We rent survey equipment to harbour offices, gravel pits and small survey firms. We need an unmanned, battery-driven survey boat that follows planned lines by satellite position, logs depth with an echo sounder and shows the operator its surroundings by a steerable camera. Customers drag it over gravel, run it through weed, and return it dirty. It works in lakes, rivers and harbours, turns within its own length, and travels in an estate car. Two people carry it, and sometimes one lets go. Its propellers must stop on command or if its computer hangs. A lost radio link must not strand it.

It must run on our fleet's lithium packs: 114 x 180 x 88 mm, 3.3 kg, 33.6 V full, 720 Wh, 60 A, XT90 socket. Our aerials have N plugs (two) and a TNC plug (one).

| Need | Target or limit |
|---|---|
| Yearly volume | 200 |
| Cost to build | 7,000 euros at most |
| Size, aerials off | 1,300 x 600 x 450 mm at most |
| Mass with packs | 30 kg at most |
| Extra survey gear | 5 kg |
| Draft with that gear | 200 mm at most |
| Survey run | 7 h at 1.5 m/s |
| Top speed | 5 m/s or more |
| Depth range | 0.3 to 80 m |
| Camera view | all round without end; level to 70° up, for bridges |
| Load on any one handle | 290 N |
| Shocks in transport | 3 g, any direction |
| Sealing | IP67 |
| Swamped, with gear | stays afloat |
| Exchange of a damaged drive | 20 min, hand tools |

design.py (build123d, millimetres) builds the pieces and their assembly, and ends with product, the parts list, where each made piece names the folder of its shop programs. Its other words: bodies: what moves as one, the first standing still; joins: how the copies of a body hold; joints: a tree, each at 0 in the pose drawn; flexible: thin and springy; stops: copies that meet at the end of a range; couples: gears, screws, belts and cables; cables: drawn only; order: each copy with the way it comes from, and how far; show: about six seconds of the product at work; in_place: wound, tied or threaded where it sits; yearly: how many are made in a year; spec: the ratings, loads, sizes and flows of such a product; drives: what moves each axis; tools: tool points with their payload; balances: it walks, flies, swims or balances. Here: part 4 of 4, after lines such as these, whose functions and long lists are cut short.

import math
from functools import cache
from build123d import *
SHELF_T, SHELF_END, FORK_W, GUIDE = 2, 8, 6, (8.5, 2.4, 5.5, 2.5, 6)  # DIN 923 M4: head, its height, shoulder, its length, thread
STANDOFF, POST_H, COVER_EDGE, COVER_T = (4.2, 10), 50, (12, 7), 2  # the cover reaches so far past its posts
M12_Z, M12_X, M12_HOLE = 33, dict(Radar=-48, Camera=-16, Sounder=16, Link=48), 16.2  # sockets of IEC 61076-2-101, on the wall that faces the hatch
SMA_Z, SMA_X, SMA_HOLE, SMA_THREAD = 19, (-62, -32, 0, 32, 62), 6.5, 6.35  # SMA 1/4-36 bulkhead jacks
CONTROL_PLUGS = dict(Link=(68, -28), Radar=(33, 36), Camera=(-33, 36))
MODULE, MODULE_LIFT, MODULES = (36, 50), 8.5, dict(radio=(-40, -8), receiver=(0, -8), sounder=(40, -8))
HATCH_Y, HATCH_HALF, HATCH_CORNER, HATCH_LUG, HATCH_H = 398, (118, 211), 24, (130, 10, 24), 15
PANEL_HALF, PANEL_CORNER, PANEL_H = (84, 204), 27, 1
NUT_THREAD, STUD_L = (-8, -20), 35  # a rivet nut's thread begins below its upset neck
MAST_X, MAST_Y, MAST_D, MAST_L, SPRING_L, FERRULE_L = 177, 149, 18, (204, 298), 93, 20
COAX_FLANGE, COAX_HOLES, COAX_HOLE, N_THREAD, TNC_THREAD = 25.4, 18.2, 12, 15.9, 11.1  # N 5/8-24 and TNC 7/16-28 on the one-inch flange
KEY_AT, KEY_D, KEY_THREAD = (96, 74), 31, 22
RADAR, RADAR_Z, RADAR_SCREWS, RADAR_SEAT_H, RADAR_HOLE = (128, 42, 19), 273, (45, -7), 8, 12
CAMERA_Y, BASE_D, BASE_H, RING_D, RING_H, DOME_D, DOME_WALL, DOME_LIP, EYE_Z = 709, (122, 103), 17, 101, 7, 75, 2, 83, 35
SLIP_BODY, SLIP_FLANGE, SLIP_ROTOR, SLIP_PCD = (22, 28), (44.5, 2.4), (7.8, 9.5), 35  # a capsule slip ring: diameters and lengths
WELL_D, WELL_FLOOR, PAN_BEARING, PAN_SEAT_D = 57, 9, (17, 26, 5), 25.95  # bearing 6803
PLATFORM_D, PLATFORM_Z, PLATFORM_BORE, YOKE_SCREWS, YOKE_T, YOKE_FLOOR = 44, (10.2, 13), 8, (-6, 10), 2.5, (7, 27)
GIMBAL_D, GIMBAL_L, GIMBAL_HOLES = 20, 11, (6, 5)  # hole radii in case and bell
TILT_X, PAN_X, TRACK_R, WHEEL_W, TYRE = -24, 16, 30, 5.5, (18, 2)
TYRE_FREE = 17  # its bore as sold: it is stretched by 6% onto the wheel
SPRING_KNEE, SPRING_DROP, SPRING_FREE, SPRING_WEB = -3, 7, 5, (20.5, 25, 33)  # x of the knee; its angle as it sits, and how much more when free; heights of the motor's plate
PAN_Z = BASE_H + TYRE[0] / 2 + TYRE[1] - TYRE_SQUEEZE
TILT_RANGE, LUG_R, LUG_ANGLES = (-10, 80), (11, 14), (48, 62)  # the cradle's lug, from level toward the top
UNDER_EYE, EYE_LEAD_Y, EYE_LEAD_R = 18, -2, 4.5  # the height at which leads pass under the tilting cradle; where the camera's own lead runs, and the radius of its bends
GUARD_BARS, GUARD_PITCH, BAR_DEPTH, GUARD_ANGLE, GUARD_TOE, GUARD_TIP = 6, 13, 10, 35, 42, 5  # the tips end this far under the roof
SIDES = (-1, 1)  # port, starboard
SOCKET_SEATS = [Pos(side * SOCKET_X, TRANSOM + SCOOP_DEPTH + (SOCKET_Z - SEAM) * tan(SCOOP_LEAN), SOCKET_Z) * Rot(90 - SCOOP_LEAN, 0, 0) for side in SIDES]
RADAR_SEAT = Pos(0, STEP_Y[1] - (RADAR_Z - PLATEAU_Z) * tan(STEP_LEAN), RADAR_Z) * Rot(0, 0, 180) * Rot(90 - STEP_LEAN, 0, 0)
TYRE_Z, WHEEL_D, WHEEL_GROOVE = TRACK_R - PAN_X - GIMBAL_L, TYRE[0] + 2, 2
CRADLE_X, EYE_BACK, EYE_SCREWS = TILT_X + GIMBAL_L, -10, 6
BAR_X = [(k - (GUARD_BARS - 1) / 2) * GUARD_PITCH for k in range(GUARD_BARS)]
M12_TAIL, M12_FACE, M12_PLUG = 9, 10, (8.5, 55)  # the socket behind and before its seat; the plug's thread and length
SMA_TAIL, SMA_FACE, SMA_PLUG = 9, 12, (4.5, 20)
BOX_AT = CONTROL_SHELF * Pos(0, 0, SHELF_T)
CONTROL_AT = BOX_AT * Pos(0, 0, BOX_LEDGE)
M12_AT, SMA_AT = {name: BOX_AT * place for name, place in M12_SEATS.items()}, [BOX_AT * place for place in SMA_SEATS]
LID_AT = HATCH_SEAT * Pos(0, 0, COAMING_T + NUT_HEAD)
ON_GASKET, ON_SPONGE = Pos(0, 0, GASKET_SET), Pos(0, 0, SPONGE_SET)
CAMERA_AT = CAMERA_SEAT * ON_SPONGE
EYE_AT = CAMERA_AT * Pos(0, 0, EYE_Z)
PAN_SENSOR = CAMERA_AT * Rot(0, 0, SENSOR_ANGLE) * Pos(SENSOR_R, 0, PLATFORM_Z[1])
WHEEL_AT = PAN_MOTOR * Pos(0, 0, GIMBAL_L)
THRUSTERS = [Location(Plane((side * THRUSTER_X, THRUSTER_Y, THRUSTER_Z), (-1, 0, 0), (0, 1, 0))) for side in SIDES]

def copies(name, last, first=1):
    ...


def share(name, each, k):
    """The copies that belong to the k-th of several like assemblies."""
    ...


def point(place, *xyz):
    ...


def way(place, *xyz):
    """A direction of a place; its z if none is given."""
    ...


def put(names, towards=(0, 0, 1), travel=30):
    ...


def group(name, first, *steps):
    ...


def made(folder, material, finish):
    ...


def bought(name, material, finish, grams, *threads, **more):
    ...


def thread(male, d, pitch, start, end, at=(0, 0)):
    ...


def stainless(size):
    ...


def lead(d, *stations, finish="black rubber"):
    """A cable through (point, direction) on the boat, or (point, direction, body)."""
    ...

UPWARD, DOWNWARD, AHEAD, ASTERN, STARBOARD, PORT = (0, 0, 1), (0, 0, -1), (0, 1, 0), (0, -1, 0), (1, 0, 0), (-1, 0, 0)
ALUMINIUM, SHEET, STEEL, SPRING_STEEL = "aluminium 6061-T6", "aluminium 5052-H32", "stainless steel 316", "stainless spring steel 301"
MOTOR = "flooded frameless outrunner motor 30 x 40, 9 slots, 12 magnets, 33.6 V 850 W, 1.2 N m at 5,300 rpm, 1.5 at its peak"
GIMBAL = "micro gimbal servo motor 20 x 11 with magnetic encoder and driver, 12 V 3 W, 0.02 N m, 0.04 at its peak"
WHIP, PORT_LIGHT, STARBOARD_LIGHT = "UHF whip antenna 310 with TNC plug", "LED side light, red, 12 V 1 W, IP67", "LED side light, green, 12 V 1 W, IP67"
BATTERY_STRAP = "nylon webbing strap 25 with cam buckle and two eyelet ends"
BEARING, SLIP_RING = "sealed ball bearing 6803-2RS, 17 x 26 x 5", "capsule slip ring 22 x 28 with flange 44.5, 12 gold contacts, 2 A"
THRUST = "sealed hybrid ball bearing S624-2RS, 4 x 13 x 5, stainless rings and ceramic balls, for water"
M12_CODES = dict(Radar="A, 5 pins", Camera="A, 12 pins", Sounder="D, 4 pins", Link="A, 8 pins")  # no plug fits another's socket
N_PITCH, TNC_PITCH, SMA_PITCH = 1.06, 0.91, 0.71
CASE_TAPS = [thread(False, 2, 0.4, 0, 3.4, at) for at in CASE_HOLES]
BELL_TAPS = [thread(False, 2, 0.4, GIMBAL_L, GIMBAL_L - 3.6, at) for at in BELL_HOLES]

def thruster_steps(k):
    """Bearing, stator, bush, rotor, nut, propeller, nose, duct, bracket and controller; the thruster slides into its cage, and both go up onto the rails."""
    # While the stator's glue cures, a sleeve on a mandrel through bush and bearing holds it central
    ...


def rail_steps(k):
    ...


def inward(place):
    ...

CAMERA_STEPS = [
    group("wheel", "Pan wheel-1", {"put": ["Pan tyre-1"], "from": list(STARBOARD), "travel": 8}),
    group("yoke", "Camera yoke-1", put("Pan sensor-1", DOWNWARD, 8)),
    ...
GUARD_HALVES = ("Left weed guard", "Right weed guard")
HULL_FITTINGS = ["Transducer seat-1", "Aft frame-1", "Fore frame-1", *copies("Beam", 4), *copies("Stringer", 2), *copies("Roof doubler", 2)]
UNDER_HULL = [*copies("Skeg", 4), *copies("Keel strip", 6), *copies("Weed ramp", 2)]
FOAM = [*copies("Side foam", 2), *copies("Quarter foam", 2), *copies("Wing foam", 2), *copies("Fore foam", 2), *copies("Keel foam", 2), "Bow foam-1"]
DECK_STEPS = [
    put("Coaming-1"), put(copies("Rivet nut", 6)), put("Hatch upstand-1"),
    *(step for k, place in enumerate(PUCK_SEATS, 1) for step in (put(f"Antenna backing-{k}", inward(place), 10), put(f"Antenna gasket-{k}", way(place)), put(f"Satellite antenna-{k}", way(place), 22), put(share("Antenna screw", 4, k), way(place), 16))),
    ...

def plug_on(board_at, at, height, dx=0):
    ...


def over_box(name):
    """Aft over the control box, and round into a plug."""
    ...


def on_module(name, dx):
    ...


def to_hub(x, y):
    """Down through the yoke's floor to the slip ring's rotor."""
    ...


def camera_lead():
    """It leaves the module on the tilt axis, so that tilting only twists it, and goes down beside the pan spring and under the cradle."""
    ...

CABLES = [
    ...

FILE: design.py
    lead(5, (point(CAMERA_AT, 0, 0, -SLIP_BODY[1]), DOWNWARD), *over_box("Camera")),
    lead(4, (point(RADAR_SEAT * ON_SPONGE, 0, RADAR_SCREWS[1], -12), inward(RADAR_SEAT)), ((-30, 860, 238), (-0.4, -0.85, -0.3)), *over_box("Radar")),
    *(lead(3, (point(M12_AT[name], 0, 0, -M12_TAIL), AHEAD), (point(BOX_AT, at[0], at[1] - 12, M12_Z + 2), AHEAD), (plug_on(CONTROL_AT, at, 6), DOWNWARD)) for name, at in CONTROL_PLUGS.items()),
    lead(3, (point(M12_AT["Sounder"], 0, 0, -M12_TAIL), AHEAD), on_module("sounder", -5)),
    *(lead(1.8, (point(place, 0, 0, -SMA_TAIL), AHEAD), (point(BOX_AT, (x + MODULES[name][0] + dx) / 2, -38, M12_Z - 4), (MODULES[name][0] + dx - x, 12, 3)), on_module(name, dx))
      for place, x, (name, dx) in zip(SMA_AT, SMA_X, (("radio", -12), ("radio", 0), ("radio", 12), ("receiver", 0), ("receiver", 12)))),
    camera_lead(),
    *(lead(1, (point(CAMERA_AT, TILT_X + 2, y, EYE_Z - GIMBAL_D / 2), DOWNWARD, "pan platform"), (point(CAMERA_AT, -12, y, UNDER_EYE), STARBOARD, "pan platform"), *to_hub(-2.2, y)) for y in (-0.6, 0.6)),
    *(lead(1, *((point(CAMERA_AT, x, y, z), PORT, "pan platform") for x, z in ((PAN_X, SPRING_WEB[0] - 1), (10, UNDER_EYE), (6.5, UNDER_EYE))), *to_hub(2.2, y)) for y in (-0.6, 0.6)),
    lead(1, (point(PAN_SENSOR, 0, 0, 0), UPWARD, "pan platform"), (point(PAN_SENSOR, -6, 0, YOKE_T + 3), way(PAN_SENSOR, -1, 0, 0), "pan platform"), *to_hub(-1, 2)),
]

product = {
    "name": "Autonomous survey boat",
    "yearly": 200,
    "pieces": {  # the gaskets of "foam" are closed-cell silicone sponge, the blocks are closed-cell polyethylene
        "Hull": made("hull", "ASA", "#17181a plastic"),
        "Deck": made("deck", "ASA", "#b2dc3a plastic"),
        "Keel strip": made("keel_strip", "PVC", "black plastic"),
        "Skeg": made("skeg", "ASA", "black plastic"),
        "Stem band": made("stem_band", "ASA", "black plastic"),
        "Stringer": made("stringer", "ABS", "grey plastic"),
        "Beam": made("beam", "ABS", "grey plastic"),
        "Aft frame": made("aft_frame", "ABS", "grey plastic"),
        "Fore frame": made("fore_frame", "ABS", "grey plastic"),
        "Side foam": made("side_foam", "foam", "#d9d2b0 foam"),
        "Quarter foam": made("quarter_foam", "foam", "#d9d2b0 foam"),
        "Wing foam": made("wing_foam", "foam", "#d9d2b0 foam"),
        "Fore foam": made("fore_foam", "foam", "#d9d2b0 foam"),
        "Bow foam": made("bow_foam", "foam", "#d9d2b0 foam"),
        "Keel foam": made("keel_foam", "foam", "#d9d2b0 foam"),
        "Transducer seat": made("transducer_seat", "PVC", "dark grey plastic"),
        "Battery tray": made("battery_tray", SHEET, "aluminium"),
        "Roof doubler": made("roof_doubler", "ASA", "black plastic"),
        "Thruster rail": made("thruster_rail", "ASA", "black plastic"),
        "Weed ramp": made("weed_ramp", "ASA", "black plastic"),
        "Power shelf": made("power_shelf", SHEET, "aluminium"),
        "Drip cover": made("drip_cover", "PC", "clear"),
        "Power board": made("power_board", "FR4", "green"),
        "Control shelf": made("control_shelf", SHEET, "aluminium"),
        "Control box": made("control_box", ALUMINIUM, "aluminium"),
        "Control board": made("control_board", "FR4", "green"),
        "Box gasket": made("box_gasket", "foam", "black rubber"),
        "Box lid": made("box_lid", SHEET, "aluminium"),
        "Coaming": made("coaming", SHEET, "#c4c8cc paint"),
        "Hatch upstand": made("hatch_upstand", SHEET, "#c4c8cc paint"),
        "Hatch gasket": made("hatch_gasket", "foam", "#a4a8ae rubber"),
        "Hatch lid": made("hatch_lid", ALUMINIUM, "#d5d9e2 paint"),
        "Antenna gasket": made("antenna_gasket", "foam", "white rubber"),
        "Light gasket": made("light_gasket", "foam", "black rubber"),
        "Key gasket": made("key_gasket", "silicone", "white rubber"),
        "Vent gasket": made("vent_gasket", "silicone", "black rubber"),
        "Antenna backing": made("antenna_backing", SHEET, "aluminium"),
        "Coax gasket": made("coax_gasket", "silicone", "#a8703c rubber"),
        "Coax backing": made("coax_backing", SHEET, "aluminium"),
        "Socket gasket": made("socket_gasket", "silicone", "#a8703c rubber"),
        "Socket backing": made("socket_backing", SHEET, "aluminium"),
        "Radar gasket": made("radar_gasket", "foam", "black rubber"),
        "Radar backing": made("radar_backing", SHEET, "aluminium"),
        "Handle gasket": made("handle_gasket", "silicone", "black rubber"),
        "Light backing": made("light_backing", SHEET, "aluminium"),
        "Handle backing": made("handle_backing", ALUMINIUM, "aluminium"),
        "Camera gasket": made("camera_gasket", "foam", "#d8d8d0 rubber"),
        "Camera backing": made("camera_backing", SHEET, "aluminium"),
        "Camera base": made("camera_base", "ASA", "#26272e plastic"),
        "Code ring": made("code_ring", STEEL, "stainless steel"),
        "Pan platform": made("pan_platform", ALUMINIUM, "black anodised aluminium"),
        "Camera yoke": made("camera_yoke", "PA12", "black plastic"),
        "Pan spring": {**made("pan_spring", SPRING_STEEL, "stainless steel"), "flexible": True},
        "Pan wheel": made("pan_wheel", "acetal (POM)", "black plastic"),
        "Camera cradle": made("camera_cradle", "PA12", "black plastic"),
        "Dome ring": made("dome_ring", "ASA", "white plastic"),
        "Duct": made("duct", "PC", "black plastic"),
        "Thruster base": made("thruster_base", "PA12", "black plastic"),
        "Bearing retainer": made("bearing_retainer", STEEL, "stainless steel"),
        "Nose cone": made("nose_cone", "PA12", "black plastic"),
        "Rotor cap": made("rotor_cap", STEEL, "stainless steel"),
        "Propeller shaft": made("propeller_shaft", STEEL, "stainless steel"),
        "Left propeller": made("left_propeller", "PA12", "dark grey plastic"),
        "Right propeller": made("right_propeller", "PA12", "dark grey plastic"),
        "Thruster bracket": made("thruster_bracket", SHEET, "black anodised aluminium"),
        "Left weed guard": made("left_weed_guard", STEEL, "stainless steel"),
        "Right weed guard": made("right_weed_guard", STEEL, "stainless steel"),
        "Guard bar": made("guard_bar", STEEL, "stainless steel"),
        "Guard tie": made("guard_tie", STEEL, "stainless steel"),
        "Fender": bought("EPDM fender profile 14 x 20, by the metre, spliced", "rubber EPDM", "#1d1e22 rubber", 620),
        "Bow bumper": bought("slit EPDM sponge bumper profile 32, by the metre", "rubber EPDM", "#2a2c33 rubber", 110),
        "Bumper peg": bought("nylon push peg 4 x 6, head 11", "PA6", "black plastic", 1),
        "Transducer": bought("echo sounder transducer 200 kHz, flanged, 50 mm, 0.15 to 100 m", "potted ceramic in urethane", "black plastic", 260),
        "Transducer O-ring": {"bought": "ORING 52x2"},
        "Cable clip": bought("nylon cable loop clamp for a 12 mm bundle, M4", "PA6", "black plastic", 1),
        "Battery": bought("lithium-ion pack 8S5P 21700, 33.6 V 25 Ah 720 Wh, 60 A, with protection board, thermistor and XT90 socket", "cells in a plastic case", "#2f4f8f plastic", 3300),
        "Battery strap": bought(BATTERY_STRAP, "PA6", "black fabric", 14, flexible=True),
        "Strap buckle": bought(BATTERY_STRAP, "acetal (POM)", "black plastic", 10),
        "Leak probe": bought("potted two-pin bilge water probe", "ABS", "black plastic", 5),
        "Speed controller": bought("submersible sensorless reversing speed controller 8S 33.6 V 60 A, IP68, with current sensing, set limits and thermal cut-back", "potted board in aluminium", "dark red anodised aluminium", 80),
        "Shelf guide": bought(f"slotted shoulder screw DIN 923 M4 x {GUIDE[3]}", STEEL, "stainless steel", 2, thread(True, 4, 0.7, 0, -GUIDE[4])),
        "Thruster clip": bought("nylon cable loop clamp for a 12 mm cable, M3", "PA6", "black plastic", 1),
        "Standoff": {"bought": f"STANDOFF M3x{STANDOFF[1]}"},
        "Cover post": bought("aluminium hexagon pillar M3 x 50 with a stud of 6", "aluminium", "aluminium", 4, thread(True, 3, 0.5, 0, -6), thread(False, 3, 0.5, POST_H, POST_H - 8)),
        "Radio module": bought("2.4 GHz link and UHF correction radio card, 5 V 3 W", "FR4", "blue", 22),
        "Satellite receiver": bought("dual-antenna RTK satellite receiver card, 5 V 1 W", "FR4", "blue", 18),
        "Sounder module": bought("200 kHz echo sounder card, 12 V 2 W", "FR4", "blue", 22),
        **{f"{name} socket": bought(f"circular connector M12 {code}, panel, rear mount, IP67", "brass", "nickel", 20, thread(True, 16, 1.5, 0, M12_FACE), thread(False, 12, 1, M12_FACE, 1)) for name, code in M12_CODES.items()},
        **{f"{name} plug": bought(f"circular cable plug M12 {code}, straight, IP67", "PA6", "black plastic", 22, thread(True, 12, 1, 0, -M12_PLUG[0])) for name, code in M12_CODES.items()},
        "Socket nut": bought("panel nut M16 x 1.5", "brass", "nickel", 2.8, thread(False, 16, 1.5, 0, 3)),
        "Coax jack": bought("SMA bulkhead jack 50 ohm, rear mount, sealed, with pigtail", "brass", "gold", 4, thread(True, SMA_THREAD, SMA_PITCH, 0, SMA_FACE)),
        "Jack nut": bought("panel nut 1/4-36", "brass", "gold", 0.4, thread(False, SMA_THREAD, SMA_PITCH, 0, 2)),
        "Coax plug": bought("SMA crimp plug 50 ohm", "brass", "gold", 3.5, thread(False, SMA_THREAD, SMA_PITCH, -SMA_PLUG[0], 0)),
        "Rivet nut": bought("closed-end blind rivet nut M6, flat head with seal, sheet 3-5.5, stainless", STEEL, "stainless steel", 7, thread(False, 6, 1, *NUT_THREAD)),
        "Star knob": bought(f"low stainless star knob 31, M6x{STUD_L} stud", STEEL, "#dfe2e6 paint", 36, thread(True, 6, 1, 0, -STUD_L)),
        "Satellite antenna": bought("flange-mount multi-band GNSS antenna 86, 5 V, IP67", "ASA radome", "white plastic", 130),
        "N socket": bought("N socket 50 ohm, four-hole flange 25.4, sealed", "brass", "nickel", 30, thread(True, N_THREAD, N_PITCH, 4, 15)),
        "TNC socket": bought("TNC socket 50 ohm, four-hole flange 25.4, sealed", "brass", "nickel", 22, thread(True, TNC_THREAD, TNC_PITCH, 4, 15)),
        "Mast spring": bought("antenna spring foot with N connectors", "steel", "black paint", 105, thread(False, N_THREAD, N_PITCH, 0, 11), thread(False, N_THREAD, N_PITCH, SPRING_L, SPRING_L - 13)),
        "Short mast": bought("glass-fibre antenna 2.4 GHz, 18 x 200", "glass fibre", "#66738a paint", 40),
        "Long mast": bought("glass-fibre antenna 2.4 GHz, 18 x 300", "glass fibre", "#66738a paint", 60),
        "Mast ferrule": bought("N ferrule for an 18 mm antenna", "aluminium", "#e4e6ee paint", 20, thread(True, N_THREAD, N_PITCH, 0, -11)),
        "Whip": bought(WHIP, "sleeved steel", "#4a6068 paint", 22),
        "Whip plug": bought(WHIP, "brass", "nickel", 30, thread(False, TNC_THREAD, TNC_PITCH, 0, 11)),
        "Red lens": bought(PORT_LIGHT, "PC", "#7a3542 plastic", 6),
        "Port light": bought(PORT_LIGHT, "PC", "#22252b plastic", 22),
        "Green lens": bought(STARBOARD_LIGHT, "PC", "#2f7d68 plastic", 6),
        "Starboard light": bought(STARBOARD_LIGHT, "PC", "#22252b plastic", 22),
        "Power key": bought("latching flat push switch 22 mm, 36 V 5 A, IP68", "aluminium", "#e8e8ec paint", 26, thread(True, KEY_THREAD, 1, 0, -24)),
        "Stop button": bought("latching mushroom stop switch 22 mm, head 40, twist release, positive-opening contact 12 V 3 A, IP67", "PA6", "#c3202a plastic", 45, thread(True, KEY_THREAD, 1, 0, -24)),
        "Key nut": bought("panel nut M22 x 1", "brass", "nickel", 6, thread(False, KEY_THREAD, 1, 0, 4)),
        "Vent": bought("membrane pressure vent M8 x 1, IP68", "PA6", "black plastic", 1.5, thread(True, 8, 1, 0, -8)),
        "Vent nut": bought("panel nut M8 x 1", "PA6", "black plastic", 0.3, thread(False, 8, 1, 0, 3)),
        "Radar": bought("77 GHz obstacle radar, 12 V 2.5 W, CAN, with M8 socket, IP67", "PBT", "#24262c plastic", 110),
        "Thruster socket": bought("flanged circular socket, 2 poles of 50 A and 3 signal poles, IP68", "zinc alloy", "nickel", 55, thread(True, 26, 1.5, 6, 18)),
        "Thruster plug": bought("circular plug with locking ring, 2 poles of 50 A and 3 signal poles, IP68", "PA6", "#1b1c20 plastic", 60, thread(False, 26, 1.5, 0, 12)),
        "Side handle": bought("kayak strap handle 220 with ribbed rubber grip", "rubber over webbing", "#1b1c20 rubber", 55),
        "Stern handle": bought("kayak loop handle with plain rubber grip, hanging", "rubber over webbing", "#1f2026 rubber", 48),
        "Bow handle": bought("kayak loop handle with plain rubber grip, lying", "rubber over webbing", "#1f2026 rubber", 48),
        "Handle cap": bought("end cap for a 25 mm strap handle, two holes", "PA6", "#141416 plastic", 9),
        "Pan bearing outer ring": bought(BEARING, "bearing steel 100Cr6", "steel", 5),
        "Pan bearing inner ring": bought(BEARING, "bearing steel 100Cr6", "steel", 3),
        "Circlip": bought("two-turn spiral retaining ring for a 17 shaft, without lugs, groove 16.2 x 1.1", "spring steel", "stainless steel", 0.7, flexible=True),
        "Slip ring case": bought(SLIP_RING, "PC", "black plastic", 16),
        "Slip ring rotor": bought(SLIP_RING, "PC", "black plastic", 4),
        "Pan sensor": bought("reflective optical encoder head with index, 5 V", "PC", "black plastic", 0.1),
        "Pan motor stator": bought(GIMBAL, "aluminium and copper", "black paint", 7, *CASE_TAPS),
        "Pan motor rotor": bought(GIMBAL, "steel and magnets", "black paint", 6, *BELL_TAPS),
        "Tilt motor stator": bought(GIMBAL, "aluminium and copper", "black paint", 7, *CASE_TAPS),
        "Tilt motor rotor": bought(GIMBAL, "steel and magnets", "black paint", 6, *BELL_TAPS),
        "Pan tyre": {"bought": f"ORING {TYRE_FREE}x{TYRE[1]}"},
        "Camera module": bought("1080p camera module 19 x 19 with M12 lens, 12 V 2 W", "aluminium and glass", "black paint", 14,
                                *({"male": False, "d": 2, "pitch": 0.4, "from": [side * EYE_SCREWS, EYE_BACK, 0], "to": [side * EYE_SCREWS, EYE_BACK + 4, 0]} for side in SIDES)),
        "Dome O-ring": {"bought": "ORING 75x2"},
        "Dome": bought("smoked polycarbonate camera dome 75 with lip", "PC", "dark grey clear", 31),
        "Bush": bought("flanged plain bush 6 x 8 x 6, flange 12, fibre-filled PPS, underwater grade", "bearing polymer", "#d8c070 plastic", 0.3),
        "Thrust bearing outer ring": bought(THRUST, "stainless steel 440C", "stainless steel", 2.2),
        "Thrust bearing inner ring": bought(THRUST, "stainless steel 440C", "stainless steel", 0.9),
        "Leaf spacer": bought("round aluminium spacer for M2, 5 x 5", "aluminium", "aluminium", 0.2),
        "Stator": bought(MOTOR, "laminated silicon steel and copper, epoxy-coated", "copper", 185),
        "Rotor ring": bought(MOTOR, "coated steel ring with neodymium magnets", "nickel", 135),
        "Pad insert": {"bought": "INSERT M3x4"},
        "Nose insert": {"bought": "INSERT M3x6"},
        "Rail insert": {"bought": "INSERT M5x10"},
        "Rotor pin": stainless("ISO2338 2x6"),
        "Rim pin": stainless("ISO2338 3x5"),
        "Arm screw": stainless("TAPPING 2.9x9.5"),
        "Shaft nut": stainless("ISO10511 M4"),
        # Propeller, nose, pad, controller, clip, bracket, leaf and wheel screws go in with a thread locker that plastics bear; it isn't listed
        **{f"{use} screw": stainless(size) for size, uses in {
            "ISO7045 M2x3": ("Pan motor",), "ISO7045 M2x5": ("Yoke", "Motor", "Module"), "ISO7045 M2x8": ("Leaf",), "ISO10642 M2x6": ("Cradle",), "ISO10642 M2x8": ("Wheel",),
            "ISO10642 M3x8": ("Propeller", "Pad"), "ISO10642 M3x12": ("Antenna",), "ISO10642 M3x16": ("Ring",),
            "ISO7380 M3x6": ("Board", "Edge", "Clip", "Controller"), "ISO7380 M3x8": ("Cover",), "ISO7380 M3x10": ("Coax", "Socket", "Nose", "Slip ring"), "ISO7380 M3x12": ("Transducer", "Box lid", "Light"),
            "ISO7380 M3x16": ("Radar",), "ISO7380 M3x20": ("Camera",), "ISO7380 M4x10": ("Box",), "ISO7380 M4x12": ("Tray", "Strap", "Shelf"), "ISO7380 M4x16": ("Handle",),
            "ISO7380 M5x12": ("Bracket", "Gear")}.items() for use in uses},
    },
    "bodies": {
        "boat": ["Hull-1"],
        **{f"{name} rotor": [propeller, *(f"{part}-{k}" for part in ("Rotor ring", "Rotor cap", "Rotor pin", "Propeller shaft", "Thrust bearing inner ring", "Shaft nut")), *share("Propeller screw", 2, k)]
           for k, name, propeller in ((1, "port", "Left propeller-1"), (2, "starboard", "Right propeller-1"))},
        "pan platform": ["Pan platform-1", "Pan bearing inner ring-1", "Circlip-1", "Slip ring rotor-1", "Camera yoke-1", "Pan sensor-1", "Pan motor stator-1", "Tilt motor stator-1", "Pan spring-1",
                         *(name for part in ("Yoke screw", "Motor screw", "Leaf spacer", "Leaf screw", "Pan motor screw") for name in copies(part, 2))],
        "pan rotor": ["Pan motor rotor-1", "Pan wheel-1", "Pan tyre-1", *copies("Wheel screw", 2)],
        "camera head": ["Camera cradle-1", "Tilt motor rotor-1", "Camera module-1", *copies("Cradle screw", 2), *copies("Module screw", 2)],
    },
    "joins": [  # most glued faces are drawn touching, without the few tenths of adhesive between them
        *([name, "Hull-1", "glue"] for name in ("Deck-1", "Fender-1", "Stem band-1", *UNDER_HULL, *copies("Thruster rail", 4), *HULL_FITTINGS, *FOAM, "Leak probe-1")),
        *([name, "Hull-1", "press"] for name in copies("Rim pin", 2)), *([name, "Power shelf-1", "press"] for name in copies("Standoff", 6)),
        *([name, "Deck-1", "glue"] for name in ("Fender-1", "Coaming-1", "Camera backing-1", "Radar backing-1", *copies("Antenna backing", 2), *copies("Coax backing", 3), *copies("Socket backing", 2), *copies("Light backing", 2), *copies("Handle backing", 8))),
        ["Bow bumper-1", "Fender-1", "glue"], *([name, "Bow bumper-1", "press"] for name in copies("Bumper peg", 2)),
        # A rivet nut is upset behind the deck, and so clamps deck and coaming together
        *([name, "Coaming-1", "crimp"] for name in copies("Rivet nut", 6)),
        ["Hatch upstand-1", "Coaming-1", "glue"], ["Hatch upstand-1", "Deck-1", "glue"], ["Hatch gasket-1", "Hatch lid-1", "glue"],
        # Masts come with their ferrules on, and lights with their lenses, bonded by their makers
        ["Short mast-1", "Mast ferrule-1", "glue"], ["Long mast-1", "Mast ferrule-2", "glue"], ["Red lens-1", "Port light-1", "glue"], ["Green lens-1", "Starboard light-1", "glue"],
        *([f"Battery-{k}", f"Battery tray-{k}", "rests"] for k in (1, 2)),  # between the tray's walls and tabs, under its strap
        *([name, "Control board-1", "solder"] for name in ("Radio module-1", "Satellite receiver-1", "Sounder module-1")),
        ["Code ring-1", "Camera base-1", "glue"], ["Pan bearing outer ring-1", "Camera base-1", "press"], ["Pan bearing inner ring-1", "Pan platform-1", "press"],
        ["Circlip-1", "Pan platform-1", "snap"], ["Pan sensor-1", "Camera yoke-1", "glue"], ["Slip ring rotor-1", "Pan platform-1", "glue"],
        ["Pan tyre-1", "Pan wheel-1", "press"],  # it is stretched into its groove, and drawn as it sits there
        *(join for k in (1, 2) for join in (  # the knurled inserts are pressed in hot, and the plastic flows round them
            [f"Stator-{k}", f"Thruster base-{k}", "glue"], [f"Rotor ring-{k}", f"Rotor cap-{k}", "glue"], [f"Rotor pin-{k}", f"Rotor cap-{k}", "press"], [f"Propeller shaft-{k}", f"Rotor cap-{k}", "press"],
            *([name, f"Thruster base-{k}", "press"] for name in (f"Bush-{k}", f"Thrust bearing outer ring-{k}", *share("Nose insert", 2, k))), *([name, f"Duct-{k}", "press"] for name in share("Pad insert", 4, k)))),
        *([name, f"Thruster rail-{k}", "press"] for k in range(1, 5) for name in share("Rail insert", 2, k)),
        *(join for k in (1, 2) for join in (  # TIG
            *([f"{a}-{k}", f"{b}-{k}", "weld"] for a, b in (GUARD_HALVES, *((half, "Guard tie") for half in GUARD_HALVES))),
            *([name, f"{other}-{k}", "weld"] for name, x in zip(share("Guard bar", GUARD_BARS, k), BAR_X) for other in (GUARD_HALVES[x > 0], "Guard tie")))),
    ],
    "joints": [
        {"name": "port propeller", "type": "hinge", "on": "boat", "moves": "port rotor", "at": point(THRUSTERS[0], 0, 0, 0), "axis": list(AHEAD)},
        {"name": "starboard propeller", "type": "hinge", "on": "boat", "moves": "starboard rotor", "at": point(THRUSTERS[1], 0, 0, 0), "axis": list(AHEAD)},
        {"name": "pan", "type": "hinge", "on": "boat", "moves": "pan platform", "at": point(CAMERA_AT, 0, 0, WELL_FLOOR), "axis": list(UPWARD)},
        {"name": "pan wheel", "type": "hinge", "on": "pan platform", "moves": "pan rotor", "at": point(WHEEL_AT, 0, 0, TYRE_Z), "axis": list(STARBOARD)},
        {"name": "tilt", "type": "hinge", "on": "pan platform", "moves": "camera head", "at": point(EYE_AT, CRADLE_X, 0, 0), "axis": list(STARBOARD), "range": list(TILT_RANGE)},
    ],
    "stops": [{"joint": "tilt", "at": angle, "between": ["Camera cradle-1", "Camera yoke-1"]} for angle in TILT_RANGE],
    "couples": [{"follows": "pan wheel", "drive": "pan", "ratio": -TRACK_R / (PAN_Z - BASE_H), "friction": True, "between": ["Pan tyre-1", "Camera base-1"]}],
    "drives": [
        *({"joint": f"{name} propeller", "by": [f"Stator-{k}", f"Rotor ring-{k}"], "rated": 1.2, "peak": 1.5, "speed": 5300 * 6} for k, name in ((1, "port"), (2, "starboard"))),
        {"joint": "pan", "by": ["Pan motor stator-1", "Pan motor rotor-1"], "rated": 0.04, "peak": 0.06, "speed": 90},
        {"joint": "tilt", "by": ["Tilt motor stator-1", "Tilt motor rotor-1"], "rated": 0.02, "peak": 0.04, "speed": 90},
    ],
    "tools": [{"on": "Hatch lid-1", "at": point(LID_AT, 0, 0, HATCH_H + PANEL_H), "payload_kg": 5}],
    "balances": True,
    "cables": CABLES,
    "order": [
        {"put": ["Hull-1"]}, put(UNDER_HULL, DOWNWARD, 90), put("Stem band-1", (0, 0.6, -0.8), 90), *(step for k in range(1, 5) for step in rail_steps(k)),
        put(copies("Rim pin", 2), UPWARD, 8),
        put(HULL_FITTINGS[:3], UPWARD, 140), put(copies("Beam", 4), UPWARD, 50), put([*copies("Stringer", 2), *copies("Roof doubler", 2)], UPWARD, 50), put([*FOAM, "Leak probe-1"], UPWARD, 130),
        put("Transducer O-ring-1", UPWARD, 110), put("Transducer-1", UPWARD, 140), put(copies("Transducer screw", 4), UPWARD, 16),
        put(copies("Battery tray", 2), UPWARD, 140), put(copies("Cable clip", 2)), put(copies("Tray screw", 8), UPWARD, 16), put(copies("Shelf guide", 4), UPWARD, 10),
        *CAMERA_STEPS, group("deck", "Deck-1", *DECK_STEPS), put("@deck", UPWARD, 80),
        {"put": ["Fender-1"], "in_place": "wound"}, {"put": ["Bow bumper-1"], "in_place": "opened"}, put(copies("Bumper peg", 2), UPWARD, 10),  # the fender is pushed onto the rims once round, and spliced
        # Both units go in by the hatch once the deck is bonded, and come out the same way
        group("power unit", "Power shelf-1", put(copies("Standoff", 6), DOWNWARD, 12), put("Power board-1"), put(copies("Edge screw", 2), UPWARD, 10), put(copies("Cover post", 4), UPWARD, 10), put("Drip cover-1"), put(copies("Cover screw", 4), UPWARD, 12)),
        {"put": ["@power unit"], "path": [[0, 240, 0], [0, 0, 160]]}, put(copies("Shelf screw", 2), UPWARD, 16),
        group("control board", "Control board-1", put(["Radio module-1", "Satellite receiver-1", "Sounder module-1"])),
        group("control unit", "Control box-1", put("@control board", UPWARD, 45), put(copies("Board screw", 4), UPWARD, 10),
              put(copies("Coax jack", 5), AHEAD, 13), put(copies("Jack nut", 5), ASTERN, 10), put([f"{name} socket-1" for name in M12_X], AHEAD, 11), put(copies("Socket nut", 4), ASTERN, 8),
              put("Box gasket-1"), put("Box lid-1"), put(copies("Box lid screw", 4), UPWARD, 14), put("Control shelf-1", DOWNWARD), put(copies("Box screw", 4), DOWNWARD, 14)),
        {"put": ["@control unit"], "path": [[0, -15, 0], [0, 0, 10], [0, -260, 0], [0, 0, 160]]}, put(copies("Shelf screw", 4, 3), UPWARD, 16),
        *({"put": plugs, "path": [[0, -130, 0], [0, 0, 150]]} for plugs in (copies("Coax plug", 5), [f"{name} plug-1" for name in M12_X])),
        *thruster_steps(1), *thruster_steps(2), put(copies("Thruster plug", 2), way(SOCKET_SEATS[0]), 20),
        put(copies("Battery", 2), UPWARD, 220), *(put([f"Battery strap-{k}", f"Strap buckle-{k}"], UPWARD, 150) for k in (1, 2)), put(copies("Strap screw", 4), UPWARD, 16),
        group("lid", "Hatch lid-1", put(copies("Gear screw", 2), UPWARD, 16), put("Hatch gasket-1", DOWNWARD, 16)), put("@lid"), put(copies("Star knob", 6)),
        put(copies("Mast spring", 2), UPWARD, 16), put(copies("Mast ferrule", 2), UPWARD, 16), put(["Short mast-1", "Long mast-1"], UPWARD, 20), put(["Whip plug-1", "Whip-1"], UPWARD, 16),
    ],
    "show": [
        {"move": {"port propeller": -1080, "starboard propeller": 1080, "pan": 120, "tilt": 20}, "seconds": 1.6, "steady": True},
        {"move": {"port propeller": -2520, "starboard propeller": 2520, "pan": -120, "tilt": -8}, "seconds": 2, "steady": True},
        {"move": {"port propeller": -3240, "starboard propeller": 1800, "pan": 0, "tilt": 60}, "seconds": 1.4, "steady": True},
        {"move": {"port propeller": -2520, "starboard propeller": 1080, "tilt": 0}, "seconds": 1.2, "steady": True},
    ],
    "spec": {"size": [534, 1098, 649], "grams": 22000,
             "volts": 33.6, "watts": 185, "ip": 67, "run_hours": 7,  # watts at survey speed; 1,700 flat out
             "loads": [*({"on": name, "newtons": 85, "way": list(AHEAD)} for name in copies("Duct", 2)),  # thrust at the bollard
                       *({"joint": f"{name} propeller", "newton_metres": 1.5} for name in ("port", "starboard")),
                       {"on": "Side handle-1", "newtons": 290, "way": list(UPWARD)}]},  # boat and payload on one handle
}
